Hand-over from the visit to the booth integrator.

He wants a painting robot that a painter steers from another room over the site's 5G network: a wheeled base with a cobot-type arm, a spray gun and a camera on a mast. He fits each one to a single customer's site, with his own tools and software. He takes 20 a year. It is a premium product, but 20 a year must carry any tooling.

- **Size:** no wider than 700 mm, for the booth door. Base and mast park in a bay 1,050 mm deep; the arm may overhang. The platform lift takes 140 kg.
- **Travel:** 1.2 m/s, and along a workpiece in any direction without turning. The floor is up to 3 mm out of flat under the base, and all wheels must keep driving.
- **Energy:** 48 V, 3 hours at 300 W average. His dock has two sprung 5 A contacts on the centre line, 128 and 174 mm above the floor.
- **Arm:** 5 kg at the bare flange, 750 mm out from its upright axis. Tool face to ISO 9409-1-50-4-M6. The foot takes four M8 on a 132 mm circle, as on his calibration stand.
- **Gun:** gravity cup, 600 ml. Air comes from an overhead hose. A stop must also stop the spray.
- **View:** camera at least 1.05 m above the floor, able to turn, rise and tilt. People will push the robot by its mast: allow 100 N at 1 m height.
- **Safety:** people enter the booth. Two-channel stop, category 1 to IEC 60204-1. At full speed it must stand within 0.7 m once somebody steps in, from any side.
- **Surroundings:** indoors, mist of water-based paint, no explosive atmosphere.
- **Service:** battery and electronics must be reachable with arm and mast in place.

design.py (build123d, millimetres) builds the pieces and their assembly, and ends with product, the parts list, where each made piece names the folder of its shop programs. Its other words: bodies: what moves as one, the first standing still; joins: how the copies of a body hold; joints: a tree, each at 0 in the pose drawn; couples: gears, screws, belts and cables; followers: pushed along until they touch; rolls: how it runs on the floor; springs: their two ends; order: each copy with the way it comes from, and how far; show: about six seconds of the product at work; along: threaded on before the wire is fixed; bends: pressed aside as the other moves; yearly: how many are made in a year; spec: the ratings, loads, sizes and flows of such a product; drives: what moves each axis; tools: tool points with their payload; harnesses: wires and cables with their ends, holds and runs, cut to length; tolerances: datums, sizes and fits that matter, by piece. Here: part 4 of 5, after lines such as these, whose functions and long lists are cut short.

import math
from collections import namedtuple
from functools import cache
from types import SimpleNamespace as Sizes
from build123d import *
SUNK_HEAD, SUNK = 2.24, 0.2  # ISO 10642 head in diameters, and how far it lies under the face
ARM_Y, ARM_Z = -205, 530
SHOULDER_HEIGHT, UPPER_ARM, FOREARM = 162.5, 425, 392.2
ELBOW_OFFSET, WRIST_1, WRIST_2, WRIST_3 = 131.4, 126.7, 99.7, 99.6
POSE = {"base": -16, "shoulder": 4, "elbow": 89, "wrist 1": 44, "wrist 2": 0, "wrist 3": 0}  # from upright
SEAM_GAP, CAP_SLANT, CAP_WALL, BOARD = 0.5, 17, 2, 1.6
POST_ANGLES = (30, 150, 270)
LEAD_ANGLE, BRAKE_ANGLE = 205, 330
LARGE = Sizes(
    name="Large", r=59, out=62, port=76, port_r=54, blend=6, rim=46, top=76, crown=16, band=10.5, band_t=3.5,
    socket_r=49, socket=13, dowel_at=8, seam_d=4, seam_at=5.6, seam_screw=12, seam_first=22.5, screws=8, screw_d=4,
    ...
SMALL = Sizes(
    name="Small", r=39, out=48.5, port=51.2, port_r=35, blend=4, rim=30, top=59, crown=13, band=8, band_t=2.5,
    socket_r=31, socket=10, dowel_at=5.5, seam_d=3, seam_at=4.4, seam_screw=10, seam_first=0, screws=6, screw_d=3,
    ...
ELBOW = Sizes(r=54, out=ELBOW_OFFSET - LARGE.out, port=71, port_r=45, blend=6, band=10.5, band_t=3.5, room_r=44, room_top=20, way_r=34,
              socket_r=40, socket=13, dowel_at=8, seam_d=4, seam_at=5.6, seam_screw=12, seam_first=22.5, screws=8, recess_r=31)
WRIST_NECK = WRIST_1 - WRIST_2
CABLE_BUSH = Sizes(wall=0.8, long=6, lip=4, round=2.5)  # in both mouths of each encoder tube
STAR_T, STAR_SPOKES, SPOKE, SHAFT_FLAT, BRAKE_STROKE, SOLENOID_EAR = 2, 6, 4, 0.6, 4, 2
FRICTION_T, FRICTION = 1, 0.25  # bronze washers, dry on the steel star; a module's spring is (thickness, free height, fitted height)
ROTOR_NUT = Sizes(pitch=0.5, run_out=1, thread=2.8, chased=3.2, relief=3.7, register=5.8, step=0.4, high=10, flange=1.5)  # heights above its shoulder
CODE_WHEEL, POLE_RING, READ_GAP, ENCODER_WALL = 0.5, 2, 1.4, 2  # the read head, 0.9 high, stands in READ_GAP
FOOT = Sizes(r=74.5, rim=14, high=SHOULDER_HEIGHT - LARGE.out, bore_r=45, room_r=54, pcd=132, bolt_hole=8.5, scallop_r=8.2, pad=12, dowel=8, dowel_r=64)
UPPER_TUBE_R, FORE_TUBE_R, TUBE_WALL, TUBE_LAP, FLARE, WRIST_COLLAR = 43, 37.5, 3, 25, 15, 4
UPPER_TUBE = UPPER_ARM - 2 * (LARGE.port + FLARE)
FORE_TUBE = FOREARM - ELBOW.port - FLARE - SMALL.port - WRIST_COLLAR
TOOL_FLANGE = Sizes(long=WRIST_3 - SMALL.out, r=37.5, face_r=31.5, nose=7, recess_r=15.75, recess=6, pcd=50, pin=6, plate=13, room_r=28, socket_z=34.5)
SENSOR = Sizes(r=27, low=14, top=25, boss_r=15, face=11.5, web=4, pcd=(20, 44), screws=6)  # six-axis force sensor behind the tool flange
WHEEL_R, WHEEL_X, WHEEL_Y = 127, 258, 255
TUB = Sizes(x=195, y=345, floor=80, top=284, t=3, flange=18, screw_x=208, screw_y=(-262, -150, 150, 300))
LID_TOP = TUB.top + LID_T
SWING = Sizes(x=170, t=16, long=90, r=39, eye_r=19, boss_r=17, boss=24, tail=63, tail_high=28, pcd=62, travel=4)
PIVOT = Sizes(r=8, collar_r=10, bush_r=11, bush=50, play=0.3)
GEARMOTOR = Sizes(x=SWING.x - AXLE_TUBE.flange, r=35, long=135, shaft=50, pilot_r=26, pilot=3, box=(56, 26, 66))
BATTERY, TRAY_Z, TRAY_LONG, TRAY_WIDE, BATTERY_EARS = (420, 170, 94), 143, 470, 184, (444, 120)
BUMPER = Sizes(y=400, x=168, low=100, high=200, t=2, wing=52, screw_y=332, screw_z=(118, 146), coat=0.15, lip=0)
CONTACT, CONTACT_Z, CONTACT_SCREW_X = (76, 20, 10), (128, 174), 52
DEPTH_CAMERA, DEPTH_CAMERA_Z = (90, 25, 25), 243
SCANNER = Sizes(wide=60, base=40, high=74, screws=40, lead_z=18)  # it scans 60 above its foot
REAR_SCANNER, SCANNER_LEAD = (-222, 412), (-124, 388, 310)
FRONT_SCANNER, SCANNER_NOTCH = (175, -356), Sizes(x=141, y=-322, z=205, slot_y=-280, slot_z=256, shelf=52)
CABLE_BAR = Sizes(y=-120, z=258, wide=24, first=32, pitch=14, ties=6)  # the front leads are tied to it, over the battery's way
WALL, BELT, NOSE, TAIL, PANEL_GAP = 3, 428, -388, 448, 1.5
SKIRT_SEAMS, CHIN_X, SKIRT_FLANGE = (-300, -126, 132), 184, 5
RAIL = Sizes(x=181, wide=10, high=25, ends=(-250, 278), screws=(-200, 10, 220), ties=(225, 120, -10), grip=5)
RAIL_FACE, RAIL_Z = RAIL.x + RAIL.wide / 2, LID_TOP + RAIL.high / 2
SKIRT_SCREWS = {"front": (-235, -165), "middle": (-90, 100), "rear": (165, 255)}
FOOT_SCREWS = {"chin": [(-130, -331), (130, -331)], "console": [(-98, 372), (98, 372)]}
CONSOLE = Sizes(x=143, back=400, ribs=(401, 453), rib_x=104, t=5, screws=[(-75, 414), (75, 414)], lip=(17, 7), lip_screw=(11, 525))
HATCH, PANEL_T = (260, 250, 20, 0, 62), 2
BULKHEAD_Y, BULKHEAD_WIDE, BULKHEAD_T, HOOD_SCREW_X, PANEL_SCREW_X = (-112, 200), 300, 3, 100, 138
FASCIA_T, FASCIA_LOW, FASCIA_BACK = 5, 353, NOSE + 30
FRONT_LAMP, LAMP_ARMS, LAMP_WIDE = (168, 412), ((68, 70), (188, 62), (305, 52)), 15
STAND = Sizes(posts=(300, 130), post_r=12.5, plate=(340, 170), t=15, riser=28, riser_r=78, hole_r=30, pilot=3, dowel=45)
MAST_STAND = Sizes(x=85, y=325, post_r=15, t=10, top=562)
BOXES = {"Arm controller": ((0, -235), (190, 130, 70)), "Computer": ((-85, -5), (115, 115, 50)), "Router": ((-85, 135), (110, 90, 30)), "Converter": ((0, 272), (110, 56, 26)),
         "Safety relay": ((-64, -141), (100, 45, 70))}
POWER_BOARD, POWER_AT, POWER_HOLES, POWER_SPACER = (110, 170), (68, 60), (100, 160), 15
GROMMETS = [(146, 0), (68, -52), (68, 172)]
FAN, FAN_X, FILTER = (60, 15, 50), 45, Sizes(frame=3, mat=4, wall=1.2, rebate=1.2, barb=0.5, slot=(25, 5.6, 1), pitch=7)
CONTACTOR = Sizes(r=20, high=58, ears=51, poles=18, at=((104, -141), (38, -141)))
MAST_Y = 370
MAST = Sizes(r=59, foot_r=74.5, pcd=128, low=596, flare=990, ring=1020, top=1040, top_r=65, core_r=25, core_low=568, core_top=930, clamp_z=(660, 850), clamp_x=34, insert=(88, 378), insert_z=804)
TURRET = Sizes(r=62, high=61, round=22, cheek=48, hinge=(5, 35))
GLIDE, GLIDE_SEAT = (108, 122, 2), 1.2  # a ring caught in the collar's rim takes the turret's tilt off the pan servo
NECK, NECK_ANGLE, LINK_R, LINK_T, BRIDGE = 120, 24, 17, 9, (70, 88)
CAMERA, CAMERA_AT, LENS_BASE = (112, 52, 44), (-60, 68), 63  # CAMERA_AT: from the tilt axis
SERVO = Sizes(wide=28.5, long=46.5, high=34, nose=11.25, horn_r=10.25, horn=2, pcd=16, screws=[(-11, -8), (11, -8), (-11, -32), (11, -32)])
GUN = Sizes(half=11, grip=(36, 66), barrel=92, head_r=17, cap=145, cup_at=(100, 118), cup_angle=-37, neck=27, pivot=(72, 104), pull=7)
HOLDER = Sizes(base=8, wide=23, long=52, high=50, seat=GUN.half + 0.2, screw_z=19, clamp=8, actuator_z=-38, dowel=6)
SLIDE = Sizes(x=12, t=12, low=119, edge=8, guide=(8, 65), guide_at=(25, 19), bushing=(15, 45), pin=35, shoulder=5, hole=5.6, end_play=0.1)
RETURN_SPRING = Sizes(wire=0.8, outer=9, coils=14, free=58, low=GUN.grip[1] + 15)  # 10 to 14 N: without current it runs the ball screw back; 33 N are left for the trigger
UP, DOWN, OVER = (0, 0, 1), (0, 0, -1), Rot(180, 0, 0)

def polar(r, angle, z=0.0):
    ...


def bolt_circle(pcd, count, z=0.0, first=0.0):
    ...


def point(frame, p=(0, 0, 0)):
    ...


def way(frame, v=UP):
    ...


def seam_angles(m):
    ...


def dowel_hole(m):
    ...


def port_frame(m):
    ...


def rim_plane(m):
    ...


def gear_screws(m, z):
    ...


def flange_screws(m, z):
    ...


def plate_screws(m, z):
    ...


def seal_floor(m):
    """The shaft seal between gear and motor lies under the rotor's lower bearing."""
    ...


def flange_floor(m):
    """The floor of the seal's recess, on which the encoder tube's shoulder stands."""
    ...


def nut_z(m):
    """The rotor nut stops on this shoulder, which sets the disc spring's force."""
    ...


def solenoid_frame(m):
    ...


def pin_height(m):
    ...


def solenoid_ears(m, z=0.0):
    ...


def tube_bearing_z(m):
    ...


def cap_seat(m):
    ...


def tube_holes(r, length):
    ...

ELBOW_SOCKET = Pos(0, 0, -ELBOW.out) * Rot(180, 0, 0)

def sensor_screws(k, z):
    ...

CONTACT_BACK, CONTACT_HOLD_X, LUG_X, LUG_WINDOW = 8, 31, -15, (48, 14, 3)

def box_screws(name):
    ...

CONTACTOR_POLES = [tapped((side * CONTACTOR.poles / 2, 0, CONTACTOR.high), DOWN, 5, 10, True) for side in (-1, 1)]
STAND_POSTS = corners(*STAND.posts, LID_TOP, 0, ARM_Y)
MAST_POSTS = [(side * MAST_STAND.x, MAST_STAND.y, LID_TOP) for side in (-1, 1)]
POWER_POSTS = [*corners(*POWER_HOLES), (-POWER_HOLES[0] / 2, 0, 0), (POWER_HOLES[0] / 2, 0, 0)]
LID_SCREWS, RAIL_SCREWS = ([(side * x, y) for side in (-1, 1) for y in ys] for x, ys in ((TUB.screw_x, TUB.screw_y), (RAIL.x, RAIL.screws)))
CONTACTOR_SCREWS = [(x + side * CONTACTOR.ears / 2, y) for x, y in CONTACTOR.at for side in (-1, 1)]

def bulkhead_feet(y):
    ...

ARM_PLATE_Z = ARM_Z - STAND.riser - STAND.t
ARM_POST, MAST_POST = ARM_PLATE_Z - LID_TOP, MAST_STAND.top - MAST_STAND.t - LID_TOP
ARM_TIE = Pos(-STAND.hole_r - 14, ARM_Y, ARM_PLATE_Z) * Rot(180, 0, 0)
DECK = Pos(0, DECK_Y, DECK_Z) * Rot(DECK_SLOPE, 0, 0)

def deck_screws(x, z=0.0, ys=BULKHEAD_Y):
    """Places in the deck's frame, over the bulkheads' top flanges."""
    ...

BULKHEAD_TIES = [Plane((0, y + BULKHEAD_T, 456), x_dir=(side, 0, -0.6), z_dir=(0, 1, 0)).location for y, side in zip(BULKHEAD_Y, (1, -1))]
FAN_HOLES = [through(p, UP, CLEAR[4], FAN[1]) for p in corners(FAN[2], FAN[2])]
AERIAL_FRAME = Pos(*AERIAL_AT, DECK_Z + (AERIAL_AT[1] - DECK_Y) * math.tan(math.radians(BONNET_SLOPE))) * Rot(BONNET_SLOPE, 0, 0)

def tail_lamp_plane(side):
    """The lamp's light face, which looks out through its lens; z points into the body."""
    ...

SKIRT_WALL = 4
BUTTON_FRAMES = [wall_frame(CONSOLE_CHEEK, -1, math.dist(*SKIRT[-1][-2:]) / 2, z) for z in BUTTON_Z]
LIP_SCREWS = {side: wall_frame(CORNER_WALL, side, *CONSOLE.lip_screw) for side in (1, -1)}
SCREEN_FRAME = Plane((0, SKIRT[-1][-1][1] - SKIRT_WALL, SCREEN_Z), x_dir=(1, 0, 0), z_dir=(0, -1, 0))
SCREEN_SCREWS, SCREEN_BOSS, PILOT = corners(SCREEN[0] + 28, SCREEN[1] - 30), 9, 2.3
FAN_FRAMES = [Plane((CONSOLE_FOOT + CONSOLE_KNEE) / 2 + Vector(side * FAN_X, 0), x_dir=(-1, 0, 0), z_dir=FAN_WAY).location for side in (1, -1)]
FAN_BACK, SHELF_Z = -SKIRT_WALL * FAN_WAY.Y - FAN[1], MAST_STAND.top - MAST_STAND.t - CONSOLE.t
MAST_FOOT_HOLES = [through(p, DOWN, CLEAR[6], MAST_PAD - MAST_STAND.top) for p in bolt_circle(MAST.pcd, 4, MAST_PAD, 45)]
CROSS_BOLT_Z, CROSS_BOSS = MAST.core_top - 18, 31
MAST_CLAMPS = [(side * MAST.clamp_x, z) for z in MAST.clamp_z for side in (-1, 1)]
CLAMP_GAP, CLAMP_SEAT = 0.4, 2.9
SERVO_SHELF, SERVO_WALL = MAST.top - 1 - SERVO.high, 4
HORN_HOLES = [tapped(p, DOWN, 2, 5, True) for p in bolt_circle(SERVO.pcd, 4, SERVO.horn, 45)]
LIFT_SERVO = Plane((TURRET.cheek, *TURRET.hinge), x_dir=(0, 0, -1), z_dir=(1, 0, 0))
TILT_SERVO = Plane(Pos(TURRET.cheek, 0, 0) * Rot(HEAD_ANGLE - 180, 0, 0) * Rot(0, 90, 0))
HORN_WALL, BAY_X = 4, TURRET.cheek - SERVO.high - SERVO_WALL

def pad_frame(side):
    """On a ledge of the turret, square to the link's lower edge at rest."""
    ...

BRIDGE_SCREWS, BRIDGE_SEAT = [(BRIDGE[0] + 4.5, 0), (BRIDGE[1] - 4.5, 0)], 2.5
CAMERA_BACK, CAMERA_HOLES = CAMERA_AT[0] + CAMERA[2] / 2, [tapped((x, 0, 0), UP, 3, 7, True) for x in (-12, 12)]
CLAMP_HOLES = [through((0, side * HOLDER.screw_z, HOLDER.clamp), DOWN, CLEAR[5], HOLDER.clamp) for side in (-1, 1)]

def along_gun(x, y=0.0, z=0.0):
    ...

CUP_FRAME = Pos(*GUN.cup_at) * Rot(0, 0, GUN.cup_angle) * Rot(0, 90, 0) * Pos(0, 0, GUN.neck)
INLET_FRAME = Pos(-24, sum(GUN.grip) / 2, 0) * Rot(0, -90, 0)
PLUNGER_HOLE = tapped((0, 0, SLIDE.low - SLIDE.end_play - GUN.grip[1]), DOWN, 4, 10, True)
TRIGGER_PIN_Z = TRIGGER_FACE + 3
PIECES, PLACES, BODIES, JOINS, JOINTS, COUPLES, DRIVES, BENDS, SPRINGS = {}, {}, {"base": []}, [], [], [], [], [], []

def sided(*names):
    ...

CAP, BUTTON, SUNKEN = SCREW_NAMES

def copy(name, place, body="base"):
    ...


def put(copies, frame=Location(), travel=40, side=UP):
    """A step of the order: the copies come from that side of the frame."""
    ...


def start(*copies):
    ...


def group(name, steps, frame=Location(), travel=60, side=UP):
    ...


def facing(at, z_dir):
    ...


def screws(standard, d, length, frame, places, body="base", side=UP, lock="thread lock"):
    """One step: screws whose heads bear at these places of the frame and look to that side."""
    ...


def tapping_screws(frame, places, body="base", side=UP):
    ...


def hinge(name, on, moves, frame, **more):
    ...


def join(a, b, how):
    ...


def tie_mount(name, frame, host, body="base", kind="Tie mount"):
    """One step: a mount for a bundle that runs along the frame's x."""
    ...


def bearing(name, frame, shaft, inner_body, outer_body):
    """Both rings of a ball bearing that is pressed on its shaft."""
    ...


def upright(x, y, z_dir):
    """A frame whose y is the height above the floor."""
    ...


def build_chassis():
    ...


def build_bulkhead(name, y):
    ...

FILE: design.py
def build_frame():
    board, steps = Pos(*POWER_AT, LID_TOP + POWER_SPACER), []
    for name, (at, _) in BOXES.items():
        steps += [put(copy(name, Pos(*at, LID_TOP)), travel=280), screws(BUTTON, 4, 8, Pos(0, 0, LID_TOP + 2), box_screws(name))]
    steps += [put([copy(f"Spacer M3x{POWER_SPACER}", board * Pos(x, y, -POWER_SPACER)) for x, y, _ in POWER_POSTS]), put(copy("Power board", board)), screws(BUTTON, 3, 8, board * Pos(0, 0, BOARD), POWER_POSTS)]
    rails = [copy("Skirt rail", Pos(side * RAIL.x, 0, RAIL_Z) * Rot(-90, 0, 0)) for side in (1, -1)]
    mounts = [tie_mount(f"rail {y}", Plane((RAIL.wide / 2 - RAIL.x, y, RAIL_Z + 2), x_dir=(0, -1, 0), z_dir=(1, 0, 0)).location, rails[1]) for y in RAIL.ties]
    contactors = [Pos(*at, LID_TOP) for at in CONTACTOR.at]
    steps += [put([copy("Contactor", at) for at in contactors], travel=280), screws(BUTTON, 4, 8, Pos(0, 0, LID_TOP + 2), CONTACTOR_SCREWS),
              *[screws(BUTTON, 5, 8, at, [pole.at for pole in CONTACTOR_POLES], lock="") for at in contactors],
              *group("front wall", build_bulkhead("Front bulkhead", BULKHEAD_Y[0]), travel=280), *group("rear wall", build_bulkhead("Rear bulkhead", BULKHEAD_Y[1]), travel=280),
              *[tie_mount(f"{which.lower()} bulkhead", at, f"{which} bulkhead-1") for at, which in zip(BULKHEAD_TIES, ("Front", "Rear"))],
              screws(BUTTON, 5, 10, Pos(0, 0, LID_TOP + BULKHEAD_T), [p for y in BULKHEAD_Y for p in bulkhead_feet(y)]),
              put(rails[0]), *group("right rail", [start(rails[1]), *mounts]), screws(CAP, 5, 30, Pos(0, 0, LID_TOP + RAIL.high), RAIL_SCREWS),
              *group("arm plate", [start(copy("Arm plate", Pos(0, ARM_Y, ARM_PLATE_Z))), tie_mount("arm plate", ARM_TIE, "Arm plate-1")]),
              screws(SUNKEN, 8, 30, Pos(0, 0, ARM_POST + STAND.t - SUNK), STAND_POSTS),
              put(copy("Mast plate", Pos(0, MAST_Y, LID_TOP + MAST_POST))), screws(SUNKEN, 8, 25, Pos(0, 0, MAST_POST + MAST_STAND.t - SUNK), MAST_POSTS)]
    return steps

def build_console():
    screen = SCREEN_FRAME.location
    steps = [start(copy("Rear console", Location())), put(copy("Screen", screen), screen), tapping_screws(screen * Pos(0, 0, SCREEN_BOSS + 2), SCREEN_SCREWS)]
    for name, frame in zip(("Stop button", "Start button"), BUTTON_FRAMES):
        steps += [put(copy(name, frame), frame, 45), put(copy("Button nut", frame * Pos(0, 0, -SKIRT_WALL - 3)), frame, 40, DOWN)]
    for frame in FAN_FRAMES:
        guard, eyes = copy("Fan filter", frame), [h.at for h in FAN_HOLES]
        steps += [put(guard, frame), screws(SUNKEN, 4, 30, frame * Pos(0, 0, FILTER.frame - SUNK), eyes, lock=""), put(copy("Fan", frame * Pos(0, 0, FAN_BACK)), frame, side=DOWN),
                  put([copy("Lock nut M4", frame * Pos(x, y, FAN_BACK) * OVER) for x, y, _ in eyes], frame, 20, DOWN),
                  put(copy("Filter mat", frame * Pos(0, 0, FILTER.frame)), frame), put(join(copy("Filter cover", frame), guard, "snap"), frame)]
    return group("console", steps, travel=120, side=(0, 1, 0))


def build_skirts():
    """They go on last, so that arm and mast are tied and plugged through the open flanks."""
    steps = []
    for side, word in ((1, "Left"), (-1, "Right")):
        for kind in reversed(SKIRT_SCREWS):
            path = [[0, 9, 0], [side * 140, -38, 0]] if kind == "rear" else [[side * 120, 0, 0]]
            steps += [{"put": [copy(f"{word} {kind} skirt", Location())], "path": path},
                      screws(BUTTON, 5, 12, Location(), [(side * (RAIL_FACE + RAIL.grip), y, RAIL_Z) for y in SKIRT_SCREWS[kind]], side=(side, 0, 0), lock="nylon patch")]
        steps.append(tapping_screws(LIP_SCREWS[side], [(0, 0, 0)]))
    return steps


def build_covers():
    here = Location()
    fix = lambda kind: screws(BUTTON, 5, 12, Pos(0, 0, LID_TOP + SKIRT_FLANGE), FOOT_SCREWS[kind], lock="nylon patch")
    steps = [*build_console(), fix("console"),
             {"put": screws(BUTTON, 5, 12, Pos(0, 0, SHELF_Z), CONSOLE.screws, side=DOWN, lock="nylon patch")["put"], "path": [[0, 0, -25], [0, -60, 0], [300, 0, 0]]}]
    face = upright(0, FASCIA_BACK, (0, -1, 0))
    chin, fascia = copy("Chin", here), copy("Fascia", face)
    lenses = [join(copy("Front lens", face * at), fascia, "glue") for at in (Pos(*FRONT_LAMP), Pos(-FRONT_LAMP[0], FRONT_LAMP[1], FASCIA_T) * Rot(0, 180, 0))]
    lamps = [join(copy("Blue lamp", face * Pos(side * FRONT_LAMP[0], FRONT_LAMP[1]) * Rot(180, 0, 0)), fascia, "glue") for side in (1, -1)]
    join(fascia, chin, "glue")
    steps += [put(chin, face, 90), fix("chin"), *group("fascia", [start(fascia), put(lenses, face), put(lamps, face, side=DOWN)], travel=170)]
    hood = copy("Hood", here)
    steps += [*group("hood", [start(hood), put([join(copy(name, here), hood, "glue") for name in sided("vent", "tail lens")], travel=150, side=DOWN),
                              *[put(join(copy(name, here), hood, "glue"), side=(side, 0, 0)) for name, side in zip(sided("flank rib"), (1, -1))],
                              *[put(join(copy("Red lamp", at), f"{lens}-1", "glue"), at, 20) for lens, at in zip(sided("tail lens"), (tail_lamp_plane(side).location for side in (1, -1)))],
                              put(copy("Aerial", AERIAL_FRAME), AERIAL_FRAME), put(copy("Aerial nut", AERIAL_FRAME * Pos(0, 0, -WALL - 3)), AERIAL_FRAME, side=DOWN)], travel=160),
              screws(SUNKEN, 4, 10, DECK, deck_screws(HOOD_SCREW_X, -SUNK), lock="nylon patch")]
    return steps


def seam_dowel(m, frame, holder, body):
    hole = dowel_hole(m)
    return put(join(copy("Seam dowel", frame * facing(hole.at, hole.along) * Pos(0, 0, SUNK), body), holder, "press"), frame, 20, (0, 1, 0))


def build_module(m, joint, frame, body, output, flange_at, flange=None):
    """A joint module without its cap. The housing belongs to body, the flange to output."""
    n, rotor, at = m.name, f"{joint} rotor", lambda z: frame * Pos(0, 0, z)
    case, stator, shaft, magnets = copy(f"{n} housing", frame, body), copy(f"{n} stator", frame, body), copy(f"{n} rotor shaft", frame, rotor), copy(f"{n} rotor", frame, rotor)
    low, high = (bearing(f"{n} bearing", at(z), shaft, rotor, body) for z in (m.floor - m.bearing_size[2], m.pilot))
    gear = [copy(f"{n} flexspline", frame, body), copy(f"{n} circular spline", flange_at, output), copy(f"{n} wave generator", frame, rotor)]
    plate, brake = copy(flange or f"{n} output flange", flange_at, output), frame * solenoid_frame(m)
    tube = join(copy(f"{n} encoder tube", flange_at, output), plate, "press")
    seal = lambda where, place, host, on: join(copy(f"{n} {where} seal", place, on), host, "press")
    o_ring = lambda where, face, into, on: put(copy(f"{n} {where} O-ring", at(face + into * 0.4 * m.o_rings[where][1]), on), frame, 20, (0, 0, -into))
    posts = lambda z, long: put([copy(f"Spacer M3x{long}", frame * Pos(*polar(m.post_r, a, z)) * Rot(0, 0, a + 30), body) for a in POST_ANGLES], frame, 60)
    solenoid = [copy(f"{n} brake solenoid", brake, body), copy(f"{n} brake pin", brake, f"{joint} brake")]
    JOINTS.append({"name": f"{joint} brake", "type": "slide", "on": body, "moves": f"{joint} brake", "at": point(brake, (0, 0, pin_height(m))), "axis": way(brake, (-1, 0, 0)),
                   "range": [0, BRAKE_STROKE], "holds_by": solenoid})  # the coil holds it back, its own spring holds it in
    hinge(rotor, body, rotor, frame)
    clutch = [copy(f"{n} friction washer", at(m.star_z - FRICTION_T), rotor), copy(f"{n} brake star", at(m.star_z), f"{joint} star"),
              copy(f"{n} friction washer", at(m.star_z + STAR_T), rotor), copy(f"{n} disc spring", at(m.star_z + STAR_T + FRICTION_T), rotor)]
    hinge(f"{joint} clutch", rotor, f"{joint} star", at(m.star_z), holds_by=clutch[1:3])
    nut = copy(f"{n} rotor nut", at(nut_z(m)), rotor)  # with thread lock; the keyed washers keep the brake's torque off it
    # The flexspline is fixed and the circular spline is the output, so a 100:1 unit gives 101:1
    COUPLES.append({"follows": rotor, "drive": joint, "ratio": -101 if joint in ("base", "shoulder") else 101, "between": [gear[2], gear[1]], "unit": True})
    DRIVES.append({"joint": joint, "by": [stator, magnets], "rated": m.rated, "peak": m.peak, "speed": 180, "brake": True})
    bushes = [put(join(copy(f"{n} cable bush", mouth, output), tube, "press"), mouth, 20) for mouth in (at(m.web) * OVER, at(m.board_z - READ_GAP))]
    steps = [start(case), seam_dowel(m, frame * port_frame(m), case, body), put(seal("motor", at(seal_floor(m) + m.seals["motor"][2]) * OVER, case, body), frame, 110), put(join(stator, case, "glue"), frame, 90),
             *group(rotor, [start(shaft), put(join(magnets, shaft, "glue"), frame, 60), put(low, frame, 50, DOWN), put(high, frame)], frame, 130),
             put(copy(f"{n} wave washer", at(m.pilot + m.bearing_size[2]), body), frame, 60), put(copy(f"{n} end shield", frame, body), frame, 70),
             screws(SUNKEN, 3, m.plate_top - m.ledge + 6, frame, plate_screws(m, m.plate_top - SUNK), body),
             *group(f"{joint} gear", [start(*gear), o_ring("housing", m.gear_top, -1, body), o_ring("flange", m.gear_out, 1, output)], frame, 50, DOWN),
             screws(CAP, m.screw_d, m.fixed_screw, frame, gear_screws(m, m.gear_low), body, DOWN),
             put(join(copy(f"{n} circlip", at(m.gear_low - m.circlip[1]), rotor), shaft, "snap"), frame, 30, DOWN), put(seal("seam", at(SEAM_GAP - m.out), case, body), frame, 20, DOWN),
             *group(f"{joint} output", [start(plate), put(seal("output", at(flange_floor(m)), plate, output), frame), put(tube, frame)], frame, 110, DOWN),
             screws(CAP, m.screw_d, m.out_screw, flange_at, flange_screws(m, m.web), output, DOWN),
             *[put(piece, frame, 60) for piece in clutch], put(solenoid, frame, 60), screws(CAP, 2.5, 6, brake, solenoid_ears(m, SOLENOID_EAR), body),
             *group(f"{joint} rotor nut", [start(nut), put(join(copy(f"{n} motor encoder ring", at(nut_z(m) + ROTOR_NUT.high - CODE_WHEEL), rotor), nut, "glue"), frame)], frame),
             put(bearing(f"{n} tube bearing", at(tube_bearing_z(m)), tube, output, rotor), frame, 60), put(join(copy(f"{n} output encoder ring", flange_at, output), tube, "glue"), frame, 60),
             *bushes, posts(m.plate_top, m.board_z - m.plate_top), put(copy(f"{n} joint board", at(m.board_z), body), frame, 50), posts(m.board_z + BOARD, m.upper_post)]
    MODULES[joint] = Sizes(m=m, frame=frame, body=body, number=len(PLACES[f"{n} housing"]), posts=steps[-1]["put"])
    return {"group": f"{joint} module", "steps": steps}


def seam_band(m, frame, holder, body):
    """Slipped on first, then stretched over the screws: it grips by its own tension"""
    return {"put": [join(copy("Elbow band" if m is ELBOW else f"{m.name} band", frame, body), holder, "press")], "in_place": "threaded"}


def seam(m, frame, holder, body):
    return [*[screws(SUNKEN, m.seam_d, m.seam_screw, frame, [polar(m.port_r - SUNK, a, -m.seam_at)], body, polar(1, a)) for a in seam_angles(m)], seam_band(m, frame, holder, body)]


SIZE_OF = dict(zip(POSE, (LARGE, LARGE, LARGE, SMALL, SMALL, SMALL)))
LINKS = ("base", "shoulder link", "upper arm", "forearm", "wrist 1 link", "wrist 2 link", "tool")
AXIS = {"base": Pos(0, ARM_Y, ARM_Z + SHOULDER_HEIGHT) * Rot(0, 0, POSE["base"] + 90)}
AXIS["shoulder"] = AXIS["base"] * port_frame(LARGE) * Pos(0, 0, LARGE.out) * Rot(0, 0, 180 - POSE["shoulder"])
AXIS["elbow"] = AXIS["shoulder"] * Pos(0, UPPER_ARM, 0) * Rot(0, 0, 180)
BEND = AXIS["shoulder"] * Pos(0, UPPER_ARM, -ELBOW_OFFSET) * Rot(0, 0, -POSE["elbow"]) * Rot(0, 180, 0)
AXIS["wrist 1"] = BEND * Pos(0, FOREARM, 0) * Rot(0, 0, 180)
AXIS["wrist 2"] = BEND * Pos(0, FOREARM, -WRIST_1) * Rot(0, 0, POSE["wrist 1"]) * Rot(90, 0, 0)
AXIS["wrist 3"] = AXIS["wrist 2"] * Pos(0, 0, -WRIST_2) * Rot(0, 0, 90 - POSE["wrist 2"]) * Rot(90, 0, 0)
FLANGE = AXIS["wrist 3"] * Pos(0, 0, -WRIST_3) * Rot(0, 0, POSE["wrist 3"])
ELBOW_TIE, SENSOR_TIE = BEND * Pos(0, ELBOW.room_r / 2, ELBOW.room_top) * Rot(0, 0, 90) * OVER, FLANGE * Pos(SENSOR.boss_r / 2 - 0.5, 0, SENSOR.top + 2)
HOLDER_AT = FLANGE * Plane((0, 0, 0), x_dir=(0, -1, 0), z_dir=DOWN).location
GUN_AT = HOLDER_AT * Rot(90, 0, 0)
ACTUATOR_AT = HOLDER_AT * Pos(SLIDE.x, -HOLDER.actuator_z, GUN.grip[1])


def build_tube(name, body, near, ends, r, length):
    """Both ends are bonded in, and pinned before the glue sets so that the link's two axes are parallel."""
    frame = near * Pos(0, 0, FLARE)
    tube = copy(name.capitalize(), frame, body)
    steps = [start(tube)]
    for (piece, long), mouth, hole in zip(ends, (frame, frame * Pos(0, 0, length) * Rot(0, 180, 0)), tube_holes(r, length)):
        end, pin = copy(piece, mouth * Pos(0, 0, -long), body), copy("Tube pin", frame * facing(hole.at, hole.along) * Pos(0, 0, 0.1), body)
        steps += [put(join(end, tube, "glue"), mouth, side=DOWN), put(join(pin, end, "press"), frame, 20, (0, 1, 0))]
    return group(name, steps, near)


def build_arm():
    """Each joint turns 360 degrees either way from upright. There are no stops: the controller keeps the links off each other and off the body."""
    for joint, on, moves in zip(POSE, LINKS, LINKS[1:]):
        zero = POSE[joint] * (-1 if joint in ("shoulder", "elbow", "wrist 2") else 1)
        hinge(joint, on, moves, AXIS[joint] * Pos(0, 0, SIZE_OF[joint].gear_low), range=[-360 - zero, 360 - zero])
    port = {joint: AXIS[joint] * port_frame(m) for joint, m in SIZE_OF.items()}
    foot, elbow, wrist = Pos(0, ARM_Y, ARM_Z), BEND * ELBOW_SOCKET, FLANGE * Pos(0, 0, TOOL_FLANGE.long)
    sockets = (foot * Pos(0, 0, FOOT.high), port["base"], elbow, port["wrist 2"] * Pos(0, 0, WRIST_NECK), port["wrist 3"], wrist)
    steps = [build_module(m, joint, AXIS[joint], LINKS[case], LINKS[out], at * Pos(0, 0, m.out), "Wrist neck flange" if joint == "wrist 1" else None)
             for (joint, m), at, case, out in zip(SIZE_OF.items(), sockets, (1, 2, 2, 3, 4, 5), (0, 1, 3, 4, 5, 6))]
    case = {joint: f"{unit.m.name} housing-{unit.number}" for joint, unit in MODULES.items()}
    closed = lambda joint: seam(SIZE_OF[joint], port[joint], case[joint], MODULES[joint].body)
    riser = copy("Arm riser", foot * Pos(0, 0, -STAND.riser))
    dowel = join(copy("Foot dowel", foot * Pos(0, FOOT.dowel_r, -(STAND.riser + STAND.dowel) / 2)), riser, "press")
    bend = copy("Elbow bend", BEND, "forearm")
    fitted_bend = [start(bend), seam_dowel(LARGE, elbow, bend, "forearm"), seam_dowel(ELBOW, BEND * port_frame(ELBOW), bend, "forearm"), {**tie_mount("elbow", ELBOW_TIE, bend, "forearm"), "travel": 100}]
    steps += [*group("arm riser", [start(riser), put(dowel, travel=50)]), put(copy("Arm foot", foot)), screws(CAP, 8, 55, foot, bolt_circle(FOOT.pcd, 4, FOOT.pad, 45)),
              seam_dowel(LARGE, sockets[0], "Arm foot-1", "base"), put("@base module"), *seam(LARGE, sockets[0], "Arm foot-1", "base"), put("@shoulder module", port["base"]), *closed("base"),
              *build_tube("upper arm tube", "upper arm", port["shoulder"], [("Upper tube end", FLARE)] * 2, UPPER_TUBE_R, UPPER_TUBE), *closed("shoulder"),
              put("@elbow module", port["shoulder"]), *closed("elbow"), *group("elbow bend", fitted_bend, BEND, 40), *seam(LARGE, elbow, bend, "forearm"),
              *build_tube("forearm tube", "forearm", BEND * port_frame(ELBOW), [("Elbow tube end", FLARE), ("Wrist tube end", WRIST_COLLAR)], FORE_TUBE_R, FORE_TUBE),
              *seam(ELBOW, BEND * port_frame(ELBOW), bend, "forearm")]
    for joint in ("wrist 1", "wrist 2", "wrist 3"):
        steps += [put(f"@{joint} module", port[joint], side=DOWN), *closed(joint)]
    steps.append(seam_band(SMALL, sockets[3], "Wrist neck flange-1", "wrist 1 link"))
    flange, outlet = copy("Tool flange", FLANGE, "tool"), FLANGE * facing((0, TOOL_FLANGE.r, TOOL_FLANGE.socket_z), (0, 1, 0))
    drum = copy("Sensor housing", FLANGE, "tool")
    steps += [*group("tool flange", [start(drum), seam_dowel(SMALL, wrist, drum, "tool"), put(copy("Force sensor", FLANGE, "tool"), FLANGE, side=DOWN),
                                     screws(SUNKEN, 4, 12, FLANGE, sensor_screws(1, SENSOR.top + SENSOR.web - SUNK), "tool"), tie_mount("sensor", SENSOR_TIE, "Force sensor-1", "tool", "Small tie mount"),
                                     put(flange, FLANGE, side=DOWN), screws(SUNKEN, 4, 12, FLANGE, sensor_screws(0, TOOL_FLANGE.recess + SUNK), "tool", DOWN),
                                     put(join(copy("Tool socket", outlet, "tool"), drum, "glue"), outlet)], FLANGE, side=DOWN), *seam(SMALL, wrist, drum, "tool")]
    for joint, u in MODULES.items():
        steps += [put(join(copy(f"{u.m.name} cap gasket", u.frame * rim_plane(u.m).location, u.body), case[joint], "glue"), u.frame, 60),
                  put(copy(f"{u.m.name} cap", u.frame, u.body), u.frame, 45), screws(BUTTON, 3, 8, u.frame, [polar(u.m.post_r, a, cap_seat(u.m) + 3) for a in POST_ANGLES], u.body)]
    return steps


def build_tool():
    h, holder = HOLDER, copy("Gun holder", HOLDER_AT, "tool")
    dowel, locator = (join(copy("Dowel 6x14", HOLDER_AT * Pos(*at), "tool"), holder, "press") for at in ((-TOOL_FLANGE.pcd / 2, 0, -h.dowel), (0, 0, GUN.grip[0] + h.dowel - 14)))
    gun = [copy("Spray gun", GUN_AT, "tool"), copy("Air cap", GUN_AT * along_gun(GUN.barrel, GUN.cap), "tool"), copy("Air inlet", GUN_AT * INLET_FRAME, "tool"), copy("Trigger", GUN_AT, "trigger"),
           *[copy("Needle knob", GUN_AT * facing(*at), "tool") for at in (((GUN.barrel, 46, 0), (0, -1, 0)), ((70, 74, -GUN.half), DOWN))]]
    clamp, pull = HOLDER_AT * Pos(0, 0, GUN.grip[1]), [copy("Trigger actuator", ACTUATOR_AT, "tool"), copy("Trigger plunger", ACTUATOR_AT, "plunger")]
    strap, slide = copy("Gun clamp", clamp, "tool"), copy("Trigger slide", HOLDER_AT * Pos(0, 0, SLIDE.low), "plunger")
    guide = join(copy("Guide pin", clamp * Pos(*SLIDE.guide_at), "tool"), strap, "press")
    bushing = join(copy("Ball bushing", HOLDER_AT * Pos(*SLIDE.guide_at, SLIDE.low + SLIDE.t - SLIDE.bushing[1]), "plunger"), slide, "glue")
    pin = join(copy("Trigger pin", HOLDER_AT * facing((SLIDE.x, -SLIDE.edge, TRIGGER_PIN_Z), (0, 1, 0)), "plunger"), slide, "press")
    seats = [ACTUATOR_AT * Pos(0, 0, z - GUN.grip[1]) for z in (RETURN_SPRING.low, SLIDE.low)]
    spring = copy("Return spring", seats[0], "tool")
    SPRINGS.append({"copy": spring, "from": ["tool", point(seats[0])], "to": ["plunger", point(seats[1])]})
    JOINTS.append({"name": "spray", "type": "slide", "on": "tool", "moves": "plunger", "at": point(ACTUATOR_AT), "axis": way(ACTUATOR_AT, DOWN), "range": [0, GUN.pull]})
    hinge("trigger", "tool", "trigger", GUN_AT * Pos(*GUN.pivot), range=[0, 7])
    DRIVES.append({"joint": "spray", "by": pull, "rated": 50, "peak": 70, "speed": 17})
    return [*group("gun holder", [start(holder), put(dowel, HOLDER_AT, side=DOWN), put(locator, HOLDER_AT)], HOLDER_AT),
            {**screws(CAP, 6, 16, HOLDER_AT, bolt_circle(TOOL_FLANGE.pcd, 4, h.base, 45), "tool"), "travel": 70}, put(gun, HOLDER_AT),
            *group("gun clamp", [start(strap), put(guide, clamp), put(pull, clamp, 80, DOWN), put(copy("Actuator nut", ACTUATOR_AT * Pos(0, 0, h.clamp), "tool"), clamp, 70), put(spring, clamp, 50),
                                 *group("trigger slide", [start(slide), put(pin, clamp, 40, (0, -1, 0)), put(bushing, clamp, side=DOWN)], clamp),
                                 put(copy("Shoulder screw", ACTUATOR_AT * Pos(*PLUNGER_HOLE.at), "plunger"), clamp)], clamp, 80, (-1, 0, 0)),
            screws(CAP, 5, 35, clamp, [hole.at for hole in CLAMP_HOLES], "tool"), put(copy("Paint cup", GUN_AT * CUP_FRAME, "tool"), GUN_AT * CUP_FRAME)]


MAST_AT = Pos(0, MAST_Y, 0)
TURRET_AT = MAST_AT * Pos(0, 0, MAST.top + 1)
NECK_AT = TURRET_AT * Pos(0, *TURRET.hinge) * Rot(NECK_ANGLE, 0, 0) * Plane.YZ.location
HEAD_AT = Pos(*point(NECK_AT, (NECK, 0, 0)))
EYES_AT = HEAD_AT * upright(0, CAMERA_BACK, (0, -1, 0)) * Pos(0, CAMERA_AT[1], 0)
SERVO_AT = {"head pan": TURRET_AT * Pos(0, 0, -SERVO.horn), "neck lift": TURRET_AT * LIFT_SERVO.location, "head tilt": HEAD_AT * TILT_SERVO.location}


def build_servo(joint, body, driven):
    frame = SERVO_AT[joint]
    horn = frame if joint == "head pan" else Pos(frame.position - NECK_AT.position) * NECK_AT
    unit = [copy("Head servo", frame, body), copy("Servo horn", horn, driven)]
    DRIVES.append({"joint": joint, "by": unit, "rated": 1, "peak": 4.1, "speed": 120})
    steps = [*group(f"{joint} servo", [start(*unit)], frame, 50), screws(CAP, 2.5, 8, frame, [(*p, -SERVO.high - SERVO_WALL) for p in SERVO.screws], body, DOWN)]
    wall = HORN_WALL + 2 * (joint != "head pan")
    return steps, screws(CAP, 2, wall + 4, horn, [(*h.at[:2], SERVO.horn + wall) for h in HORN_HOLES], driven)


def build_mast():
    """The ranges are limits set in the servos."""
    hinge("head pan", "base", "turret", TURRET_AT, range=[-90, 90])
    hinge("neck lift", "turret", "neck", SERVO_AT["neck lift"], range=[-10, 50])
    hinge("head tilt", "neck", "head", SERVO_AT["head tilt"], range=[-70, 20])
    (pan, pan_horn), (lift, lift_horn), (tilt, tilt_horn) = build_servo("head pan", "base", "turret"), build_servo("neck lift", "turret", "neck"), build_servo("head tilt", "head", "neck")
    foot, mast_core, collar, front, rear = (copy(name, MAST_AT) for name in ("Mast foot", "Mast core", "Mast collar", "Front mast cover", "Rear mast cover"))
    JOINS.extend([[mast_core, foot, "glue"], [front, mast_core, "clamp"], [rear, mast_core, "clamp"]])
    turret, arm = copy("Turret", TURRET_AT, "turret"), copy("Camera arm", HEAD_AT, "head")
    pin = lambda x, host, body: put(join(copy("Idler pin", NECK_AT * Pos(x, 0, -TURRET.cheek - 8), body), host, "glue"), NECK_AT, side=DOWN)
    pads = put([join(copy("Neck pad", TURRET_AT * pad_frame(side) * OVER, "turret"), turret, "glue") for side in (1, -1)], TURRET_AT * pad_frame(1))
    driver, idler = NECK_AT * Pos(0, 0, TURRET.cheek + SERVO.horn), NECK_AT * Pos(0, 0, -TURRET.cheek - 1) * OVER
    caps = [put([join(copy("Link cap", at * Pos(x, 0, 0), "neck"), link, "glue") for x in (0, NECK)], at) for link, at in (("Drive link-1", driver), ("Idler link-1", idler))]
    return [put(foot), screws(CAP, 6, 20, MAST_AT, [h.at for h in MAST_FOOT_HOLES]), put(mast_core), *group("mast collar", [start(collar), *pan]),
            screws(CAP, 5, 70, MAST_AT, [(CROSS_BOSS, 0, CROSS_BOLT_Z)], side=(1, 0, 0), lock=""), put(copy("Lock nut M5", MAST_AT * facing((-CROSS_BOSS, 0, CROSS_BOLT_Z), (-1, 0, 0))), side=(-1, 0, 0)),
            put(copy("Glide ring", MAST_AT * Pos(0, 0, MAST.top - GLIDE_SEAT))),
            put(front, travel=70, side=(0, -1, 0)), put(rear, travel=70, side=(0, 1, 0)), tapping_screws(MAST_AT, [(x, CLAMP_SEAT, z) for x, z in MAST_CLAMPS], side=(0, 1, 0)),
            put(join(copy("Mast insert", MAST_AT), rear, "snap"), side=(0, 1, 0)), *group("turret", [start(turret), *lift, pin(0, turret, "turret"), pads]), pan_horn,
            *group("head", [start(arm), *tilt, pin(NECK, arm, "head"), put(copy("Stereo camera", EYES_AT, "head"), EYES_AT),
                            screws(CAP, 3, 12, EYES_AT, [(h.at[0], 0, -7) for h in CAMERA_HOLES], "head", DOWN),
                            put(copy("Drive link", driver, "neck"), NECK_AT, 120), tilt_horn], NECK_AT, 130), lift_horn,
            put(copy("Idler link", idler, "neck"), idler), tapping_screws(idler, [(*p, BRIDGE_SEAT) for p in BRIDGE_SCREWS], "neck"), *caps]


TYRES, MODULES, MOUNTS = {}, {}, {}
CHASSIS_STEPS, WHEEL_STEPS = build_chassis()
ORDER = [*CHASSIS_STEPS, *build_frame(), *WHEEL_STEPS, *build_covers(), *build_mast(), *build_arm(), *build_tool(), *build_skirts(),
         {"put": [copy("Deck panel", DECK)], "path": [way(DECK, (0, 0, 3)), way(DECK, (0, 35, 0)), way(DECK, (0, 0, 60)), way(DECK, (0, 22, 0)), [400, 0, 0]]},
         screws(BUTTON, 4, 12, DECK, deck_screws(PANEL_SCREW_X, PANEL_T), lock="nylon patch")]


# ---------------------------------------------------------------- wiring
# Rails: 48 V 32 A from the battery, charged at 5 A through the bumper's contacts; the start switch wakes its BMS.
#   48 V drives, behind two DC contactors with precharge: four wheel gearmotors and the arm controller, 7.5 A fuse each, all on CAN.
#   48 V arm bus with CAN, from the arm controller through the six joint boards and the force sensor to the tool socket. Each board drives
#   its motor (three-phase bridge) and its brake (12 V switch), and reads pole ring and code wheel with heads on its underside.
#   Each wrist board has a 3 A fuse at its inlet, for the thin wires beyond it; the trigger actuator ends the bus. In PTFE, AWG20 bears 8.8 A and AWG26 3.3 A.
#   12 V 10 A from the converter: computer, router, safety relay with contactor coils and both scanners, head servos. 12 V 1 A on the power board: fans, lamps.
#   5 V from the computer's USB: depth camera, screen, stereo camera.
# Stop, category 1: the button, or either scanner's pair of OSSD outputs, opens both channels of the safety relay. Its instant contacts have the arm and the wheels braked
#   by their motors, the base at 0.25 g, and the trigger released over CAN; 0.6 s later its delayed contacts drop both contactors and the head servos, and the brakes set. It resets only if both mirror contacts have closed.
# The scanners' fields close round the robot, 0.8 m out: from 1.33 m/s it stands in 0.52 m. The relay reads the wheels' speeds on CAN, and switches to a close field under 0.1 m/s.
HARNESSES = []
CUT = {  # free lengths between plugs and ties
    "base motor": [90], "base brake": [45], "shoulder motor": [90], "shoulder brake": [45], "elbow motor": [90], "elbow brake": [45], "wrist 1 motor": [75],
    "wrist 1 brake": [45], "wrist 2 motor": [75], "wrist 2 brake": [45], "wrist 3 motor": [75], "wrist 3 brake": [45], "base bus": [60, 355, 175],
    "shoulder bus": [60, 275, 65], "forearm bus": [60, 275, 400, 50], "wrist 2 bus": [36, 230, 50], "wrist 3 bus": [36, 205, 50], "upper arm bus": [65, 485, 65],
    "tool bus": [36, 155, 50], "socket lead": [45], "trigger lead": [120], "battery lead": [325], "battery switch lead": [305], "front left drive": [175, 305],
    "front right drive": [220, 340], "rear left drive": [185, 345], "rear right drive": [210, 335], "charging lead": [190, 250, 75, 44], "depth camera lead": [220, 355],
    "front scanner lead": [74, 175, 335], "front scanner data": [85, 180, 590], "rear scanner lead": [255, 110, 135, 215], "rear scanner data": [205, 355],
    "contactor 1 lead": [190], "coil 1 lead": [195], "contactor 2 lead": [235], "coil 2 lead": [155], "safety relay lead": [260], "arm stop lead": [105],
    "arm supply": [160, 335], "converter lead": [205], "computer supply": [120], "computer CAN": [115], "router supply": [110], "computer network": [190],
    "arm network": [165, 385], "aerial lead": [395, 290], "fan 1": [100, 250], "front lamp 1": [105, 415], "tail lamp 1": [200, 305], "fan 2": [100, 300],
    "front lamp 2": [105, 425], "tail lamp 2": [195, 365], "stop button lead": [100, 300], "start button lead": [110, 315], "screen lead": [260, 280],
    "pan servo lead": [600, 275], "lift servo lead": [205], "tilt servo lead": [70, 115], "stereo camera lead": [120, 720, 415]}
POWER, OPEN_TUB, HERE = "Power board-1", "Battery-1", Location()
EAST, WEST, BACK, FORE, SLANT = (1, 0, 0), (-1, 0, 0), (0, 1, 0), (0, -1, 0), (0, -1, -1)


def outlet(on, by, at, out=UP, frame=HERE, row=EAST, **more):
    return {"on": on, "by": by, "at": point(frame, at), "out": way(frame, out), "row": way(frame, row), **more}


def plug(ref, board=POWER, **more):
    return {"board": board, "ref": ref, "keyed": f"label {ref}", **more}


def tie(on, at, along, frame=HERE, **more):
    return {"tie": on, "at": point(frame, at), "along": way(frame, along), **more}


def mount(name, r=2.5, **more):
    on, top = MOUNTS[name]
    return tie(on, (0, 0, r), EAST, top, **more)


def led(frame, *points):
    return [point(frame, p) for p in points]


def wires(*rows):
    """Rows of (net, wire, amps), pin to pin from 1 on."""
    return {"wires": [[net, f"a.{k + 1}", f"b.{k + 1}", wire, amps] for k, (net, wire, amps) in enumerate(rows)]}


def cable(kind, d, amps=0.5):
    return {"cables": [{"kind": kind, "d": d, "from": "a", "to": "b", "amps": amps}]}


def bus(net, power, signal, amps):
    return wires((net, f"{power} red", amps), ("GND", f"{power} black", amps), ("CANH", f"{signal} yellow", 0.05), ("CANL", f"{signal} green", 0.05))


def drive_bus(net, amps):
    """Two supply wires, and CAN as a twisted pair."""
    return {**wires((net, "AWG18 silicone red", amps), ("GND", "AWG18 silicone black", amps)),
            "cables": [{"kind": "2x0.25 twisted pair cable", "d": 3.8, "from": "a", "to": "b", "cores": [["CANH", "3", "3", "yellow", 0.05], ["CANL", "4", "4", "green", 0.05]]}]}


def harness(name, after, a, route, b, content, cover=None):
    """One run from a to b, along points and through ties."""
    holds, lengths = {}, iter(CUT.get(name, ()))
    via = ["a", next(lengths, 0)]
    for stop in route:
        if isinstance(stop, dict):
            holds[f"t{len(holds) + 1}"] = stop
            via += [f"t{len(holds)}", next(lengths, 0)]
        else:
            via.append(list(stop))
    HARNESSES.append({"name": name, "after": after, "ends": {"a": a, "b": b}, "holds": holds, "runs": [{"via": [*via, "b"], **({"cover": cover} if cover else {})}], **content})
    return HARNESSES[-1]


def joint_plug(joint, ref, **more):
    unit = MODULES[joint]
    return plug(ref, f"{unit.m.name} joint board-{unit.number}", **more)


def twisted_from(lead, hold):
    """The wires lie loose up to this hold, and are twisted beyond it."""
    via = lead["runs"][0]["via"]
    k = via.index(hold)
    lead["runs"] = [{"via": via[:k + 1]}, {"via": via[k:], "cover": "twisted"}]


def down_the_axis(joint):
    """From a joint board's J1 to a tie on the nearest cap post, then through the encoder tube."""
    u = MODULES[joint]
    m, (x, y, seat) = u.m, polar(u.m.post_r, POST_ANGLES[0], cap_seat(u.m))
    return [*led(u.frame, (x, 1, m.top - 6), (x + 6.5, y - 11, seat - 6)), tie(u.posts[0], (x, y - 3 - m.bus_r, seat - 6), (-1, 0, 0.8), u.frame),
            *led(u.frame, (0.3 * x, 0.4 * y, seat + 3), (0, 0, seat - 5), (0, 0, m.board_z), (0, 0, m.web - CABLE_BUSH.lip))]


def into_the_port(joint, outward=False):
    """From the side port past the board's flat to a tie on the other cap post, then to J2."""
    u = MODULES[joint]
    m, (x, y, seat) = u.m, polar(u.m.post_r, POST_ANGLES[1], cap_seat(u.m))
    along = Vector(polar(1, POST_ANGLES[1] + 90, 0.8)) * (-1 if outward else 1)
    hold = tie(u.posts[1], polar(m.post_r - 2.6 - m.bus_r, POST_ANGLES[1], seat - 6), along, u.frame, **({} if outward else {"after": f"@{joint} module"}))
    route = [*led(u.frame, (0, m.port - m.socket - 1, 6), (0.1 * x, m.plate_r - 1, m.board_z - 8), (0.4 * x, m.board_flat + 4, m.board_z + 5)), hold,
             *led(u.frame, (x + 4, y - 11, seat + 1), (0.4 * x, 0.9 * y, m.top - 6))]
    return route[::-1] if outward else route


def wire_arm():
    for joint, u in MODULES.items():
        m, board, large = u.m, f"{u.m.name} joint board-{u.number}", u.m is LARGE
        notch, size, amps = m.plate_r - (6 if large else 3), "AWG18 PTFE" if large else "AWG22 PTFE", 7 if large else 2
        radial = u.frame * Rot(0, 0, LEAD_ANGLE)
        harness(f"{joint} motor", board, outlet(f"{m.name} stator-{u.number}", "lead", (m.lead_r, 0, m.stator_top), UP, radial, BACK, pitch=1.8 if large else 1.3),
                led(radial, (m.lead_r, 0, m.plate_top), (notch, 0, m.board_z), (notch - 1, 0, m.top - 17), (0.62 * m.r, 4, m.top - 8)), joint_plug(joint, "J3", fitted_in_place=True),
                wires(*[(phase, f"{size} {colour}", amps) for phase, colour in zip(("MOTOR_U", "V", "MOTOR_W"), ("red", "white", "blue"))]), "sleeve")
        radial = u.frame * Rot(0, 0, BRAKE_ANGLE)
        harness(f"{joint} brake", board, outlet(f"{m.name} brake solenoid-{u.number}", "lead", (notch - 0.5, 0, m.plate_top + pin_height(m) + m.solenoid[2] / 2), UP, radial, BACK, pitch=1.2),
                led(radial, (notch + 1, 0, m.board_z + 10), (notch - 4, 0, m.board_z + 19)), joint_plug(joint, "J4"), wires(("+12V", "AWG26 PTFE red", 0.2), ("BRAKE_LOW", "AWG26 PTFE black", 0.2)))
    # Each module gets its lead on the bench. Its free end goes through the next pieces as they are put on, and is tied and plugged under the next cap.
    # Through a joint the four fine-stranded wires lie loose, so each twists by itself, between two ties; the steel encoder tube screens them.
    heavy, light = bus("+48V", "AWG20 PTFE flex", "AWG22 PTFE flex", 4.2), bus("+48V>BUS_48V", "AWG26 PTFE flex", "AWG26 PTFE flex", 1.5)
    t, thin, back = TOOL_FLANGE, bus("+48V", "AWG26 PTFE flex", "AWG26 PTFE flex", 0.3), SENSOR.top + 2
    for name, joint, route, end, content in (
            ("base bus", "base", [(0, ARM_Y, ARM_Z - 5), mount("arm plate", 1.5, after="@base module"), (-72, ARM_Y, 445), (-20, ARM_Y + 8, 410)],
             outlet("Arm controller-1", "JST VH 4", (0, ARM_Y + 10, box_top("Arm controller")), after="@base module"), heavy),
            ("shoulder bus", "shoulder", into_the_port("base"), joint_plug("base", "J2", after="@shoulder module"), heavy),
            ("forearm bus", "elbow", [point(BEND, (0, 0, -10)), mount("elbow", 1.5, after="@elbow bend"), point(BEND, (0, ELBOW.port, 5)), *into_the_port("wrist 1")],
             joint_plug("wrist 1", "J2", after="@wrist 1 module"), bus("+48V>BUS_48V", "AWG20 PTFE flex", "AWG22 PTFE flex", 2.2)),
            *[(f"{outer} bus", inner, into_the_port(outer), joint_plug(outer, "J2", after=f"@{outer} module"), light) for inner, outer in (("wrist 1", "wrist 2"), ("wrist 2", "wrist 3"))]):
        own = joint_plug(joint, "J1", fitted_in_place=True)
        lead = harness(name, own["board"], own, [*down_the_axis(joint), *route], end, content)
        list(lead["holds"].values())[-1]["after"] = end["after"]
        if joint in ("base", "elbow"):
            twisted_from(lead, "t2")
    harness("upper arm bus", "@upper arm tube", joint_plug("shoulder", "J2"), [*into_the_port("shoulder", outward=True), *into_the_port("elbow")], joint_plug("elbow", "J2", after="@elbow module"), heavy, "twisted")
    # The tool's lead is plugged and tied in the sensor housing first, and drawn up through wrist 3 as the housing goes on
    harness("tool bus", "@tool flange", joint_plug("wrist 3", "J1", fitted_in_place=True),
            [*down_the_axis("wrist 3"), mount("sensor", 1, after="Tool socket-1"), *led(FLANGE, (19, -5, back + 8), (10, -12, back + 18))],
            outlet("Force sensor-1", "Nano-Fit 2x2", (0, -11, back), UP, FLANGE, keyed="label IN", after="Tool socket-1"), thin)
    # The socket goes in from outside, so its crimped wires get their plug housing after they have passed its hole
    harness("socket lead", "Tool socket-1", outlet("Tool socket-1", "lead", (0, t.r - 11, t.socket_z), FORE, FLANGE, pitch=1.1), led(FLANGE, (-8, 15, t.socket_z + 2), (-12, 7, back + 19)),
            outlet("Force sensor-1", "Nano-Fit 2x2", (-11, 0, back), UP, FLANGE, keyed="label OUT", fitted_in_place=True), thin)
    harness("trigger lead", "Paint cup-1", outlet("Trigger actuator-1", "lead", (-11, 0, -42), WEST, ACTUATOR_AT, BACK), led(HOLDER_AT, (-45, 30, 24)),
            outlet("Tool socket-1", "M8 4", (0, t.r + 5, t.socket_z), BACK, FLANGE, exit=way(FLANGE, DOWN)), cable("4x0.25 sensor cable", 4.4, 0.3))


def box_top(name):
    return LID_TOP + BOXES[name][1][2]


def up_through(grommet, dx, dy):
    x, y = GROMMETS[grommet]
    return [(x + dx, y + dy, TUB.top - 6), (x + dx, y + dy, LID_TOP + 25)]


def over_the_bar(k, r):
    """The k-th tie on the cable bar, for a bundle of this radius."""
    return tie("Cable bar-1", (CABLE_BAR.first + k * CABLE_BAR.pitch, CABLE_BAR.y, CABLE_BAR.z + TUB.t + r), BACK)

def wire_chassis():
    """The tub's leads are laid and tied from above while it is open. Their ends go up through the grommets as the lid is let down."""
    end_x = BATTERY[0] / 2
    for name, by, ref, y, over, content in (("battery lead", "XT90", "J1", -4, (132, 0, 378), wires(("GND", "AWG10 silicone black", 31.5), ("VBAT", "AWG10 silicone red", 31.5))),
                                            ("battery switch lead", "JST PH 2", "J19", 13, (128, 35, 345), wires(("ON_A", "AWG24 white", 0.02), ("ON_B", "AWG24 blue", 0.02)))):
        harness(name, POWER, outlet("Battery-1", by, (end_x, y, 210), EAST, row=BACK), [(end_x + 40, y, 232), (end_x, y, 253), (172, y, 255), *up_through(0, 0, 0.6 * y), over], plug(ref), content, "braid")
    for k, (end, side) in enumerate(((-1, 1), (-1, -1), (1, 1), (1, -1))):
        corner = f"{'front' if end < 0 else 'rear'} {'left' if side > 0 else 'right'}"
        over = [(78 + 6 * side, -25, 362 + 8 * k), (100, 45 + 10 * k, 368 + 8 * k)] if end < 0 else [(90, 142, 392 - 8 * k)]
        x = 60 + 42 * side
        held = [over_the_bar(2 + side, 3.4)] if end < 0 else [(side * 48 + 52, 215, 222), tie("Pivot shaft-2", (x, WHEEL_Y - SWING.long, WHEEL_R + PIVOT.collar_r + 3.4), (-side, 0, 0)), (68 + 6 * side, 168, 190)]
        harness(f"{corner} drive", OPEN_TUB, outlet(f"Wheel gearmotor-{k + 1}", "Mini-Fit 2x2", (side * (GEARMOTOR.x - 99), end * WHEEL_Y, WHEEL_R + GEARMOTOR.r + GEARMOTOR.box[1]), after=f"@{corner} drive"),
                [*held, *up_through(1 + (end > 0), 5 * side, -5 * end), *over], plug(f"J{3 + k}", after=POWER), drive_bus(corner.upper().replace(" ", "_") + "_48V", 6), "braid")
    lug = lambda k: outlet(f"Button screw M4x6-{k + 1}", "ring M4", (-LUG_X, CONTACT_BACK - BUMPER.y, CONTACT_Z[k]), WEST, row=BACK, after="Button screw M4x6-1")
    charge = harness("charging lead", OPEN_TUB, plug("J2", after=POWER),
                     [(60, -36, 345), *up_through(1, -7, -3)[::-1], {**over_the_bar(0, 2.6), "along": list(FORE)}, (CABLE_BAR.first, -295, 236), mount("end wall"), {"at": [1, 42 - BUMPER.y, 147], "along": [-0.5, -0.866, 0]}], lug(0),
                     {"wires": [["GND", "a.1", "b.1", "AWG18 silicone black", 5], ["CHARGE", "a.2", "c.1", "AWG18 silicone red", 5]]}, "braid")
    charge["ends"]["c"] = lug(1)
    charge["runs"].append({"via": ["t3", 70, "c"]})
    harness("depth camera lead", OPEN_TUB, outlet("Depth camera-1", "USB-C", (0, 4 - TUB.y, DEPTH_CAMERA_Z), BACK, after="Depth camera-1"),
            [over_the_bar(2, 1.8), *up_through(1, -2, -8), (40, -55, 385), (-45, -10, 410)], computer("USB-A", -65, 12), cable("USB cable", 3.5))


def wire_scanners():
    (x, y), top, half = BOXES["Safety relay"][0], box_top("Safety relay"), SCANNER.wide / 2
    front = lambda u: outlet("Laser scanner-1", "lead", (FRONT_SCANNER[0] + u, FRONT_SCANNER[1] + half, SCANNER_NOTCH.z + TUB.t + SCANNER.lead_z), BACK)
    rear = lambda v: outlet("Laser scanner-2", "lead", (REAR_SCANNER[0] + half, REAR_SCANNER[1] + v, LID_TOP + SCANNER.lead_z), EAST, row=BACK)
    relay = lambda u, label: outlet("Safety relay-1", "pluggable 3.81 6", (x + u, y + 16, top), after="@front wall", fitted_in_place=True, keyed=f"coding pin, label {label}")
    through_console = lambda v: led(Pos(*SCANNER_LEAD) * Rot(0, 0, -45), (-10, v, 0), (8, v, 0))
    cores = zip(("SAFE_12V", "GND", "OSSD1", "OSSD2", "FIELD_A", "FIELD_B"), ("brown", "blue", "black", "white", "grey", "pink"), (0.35, 0.35, 0.02, 0.02, 0.01, 0.01))
    safety = {"cables": [{"kind": "6x0.25 sensor cable", "d": 5, "from": "a", "to": "b", "cores": [[net, str(k), str(k), colour, amps] for k, (net, colour, amps) in enumerate(cores, 1)]}]}
    harness("front scanner lead", OPEN_TUB, front(4), [mount("side wall 0"), over_the_bar(5, 2.5), *up_through(1, 8, -3), (50, -70, 385), (-10, -105, 410)], relay(32, "FRONT"), safety)
    harness("front scanner data", OPEN_TUB, front(-8), [mount("side wall 1", 1.8), over_the_bar(4, 1.8), *up_through(1, 3, -8), (30, -62, 400), (-80, -15, 420)], computer("USB-A", -115, 12), cable("USB cable", 3.5, 0.1))
    harness("rear scanner lead", "@console", rear(-6), [*through_console(-3), (-125, 325, 312), *[mount(f"rail {v}") for v in RAIL.ties], (-150, -70, 355), (-102, -102, 400)],
            {**relay(-22, "REAR"), "after": "@console"}, safety)
    harness("rear scanner data", "@console", rear(6), [*through_console(3), (-110, 335, 306), mount("scanner"), (-55, 200, 365), (-52, 75, 425)],
            {**computer("USB-A", -65, 36), "after": "@console"}, cable("USB cable", 3.5, 0.1))


def computer(by, x, y):
    return outlet("Computer-1", by, (x, y, box_top("Computer")), after=POWER)


def router(by, x, y=160):
    return outlet("Router-1", by, (x, y, box_top("Router")), after=POWER)


def wire_stop():
    for k, (x, y) in enumerate(CONTACTOR.at):
        poles = [outlet(f"Button screw M5x8-{2 * k + n + 1}", "ring M5", pole.at, BACK, Pos(x, y, LID_TOP), UP, after="Button screw M5x8-3") for n, pole in enumerate(CONTACTOR_POLES)]
        arch = lambda dx: [[93 - 22 * k + dx, -20 + 20 * k, 385 + 12 * k], [x + dx, -85, 358]]
        lead = harness(f"contactor {k + 1} lead", "@front wall", plug(f"J{22 + k}"), arch(-8), poles[0],
                       {"wires": [["BETWEEN", "a.1", "b.1", "AWG10 silicone orange", 29], [("VBAT", "DRIVE_48V")[k], "a.2", "c.1", "AWG10 silicone red", 29]]})
        lead["ends"]["c"] = poles[1]
        lead["runs"].append({"via": [*lead["runs"][0]["via"][:2], *arch(8), "c"]})
        nets = (f"COIL{k + 1}", f"CONTACTOR{k + 1}_LOW", *("Y1", "MIRRORS", "Y2")[k:k + 2])
        harness(f"coil {k + 1} lead", "@front wall", outlet(f"Contactor-{k + 1}", "lead", (x, y + CONTACTOR.r, LID_TOP + 38), BACK), [(45, -70, 335), (48, -25, 352)], plug(f"J{24 + k}"),
                wires(*[(net, f"AWG24 {colour}", 0.42) for net, colour in zip(nets, ("red", "black", "white", "blue"))]), "twisted")
    (x, y), top = BOXES["Safety relay"][0], box_top("Safety relay")
    supplies = [("SAFE_12V", "AWG22 red", 1.7), ("GND", "AWG22 black", 0.9), ("SERVO_FUSED", "AWG22 orange", 1.8), ("SERVO_12V", "AWG22 yellow", 1.8)]
    harness("safety relay lead", "@front wall", plug("J26"), [(20, -25, 385), (-45, -105, 420)], outlet("Safety relay-1", "pluggable 3.81 14", (x + 10, y + 2, top)),
            wires(*supplies, *[(net, "AWG24 blue", 0.42 if "COIL" in net else 0.03) for net in "RUNNING COIL1 COIL2 S11 S12 S21 S22 GND Y1 Y2".split()]), "ties")
    harness("arm stop lead", "@front wall", outlet("Safety relay-1", "pluggable 3.81 4", (x - 30, y + 2, top)), [(x - 26, y - 28, top + 42)],
            outlet("Arm controller-1", "JST XH 4", (-84, ARM_Y + 10, box_top("Arm controller"))),
            wires(*[(net, f"AWG24 {colour}", 0.05) for net, colour in zip(("STOP_A", "STOP_B", "CANH", "CANL"), ("white", "blue", "yellow", "green"))]), "twisted")
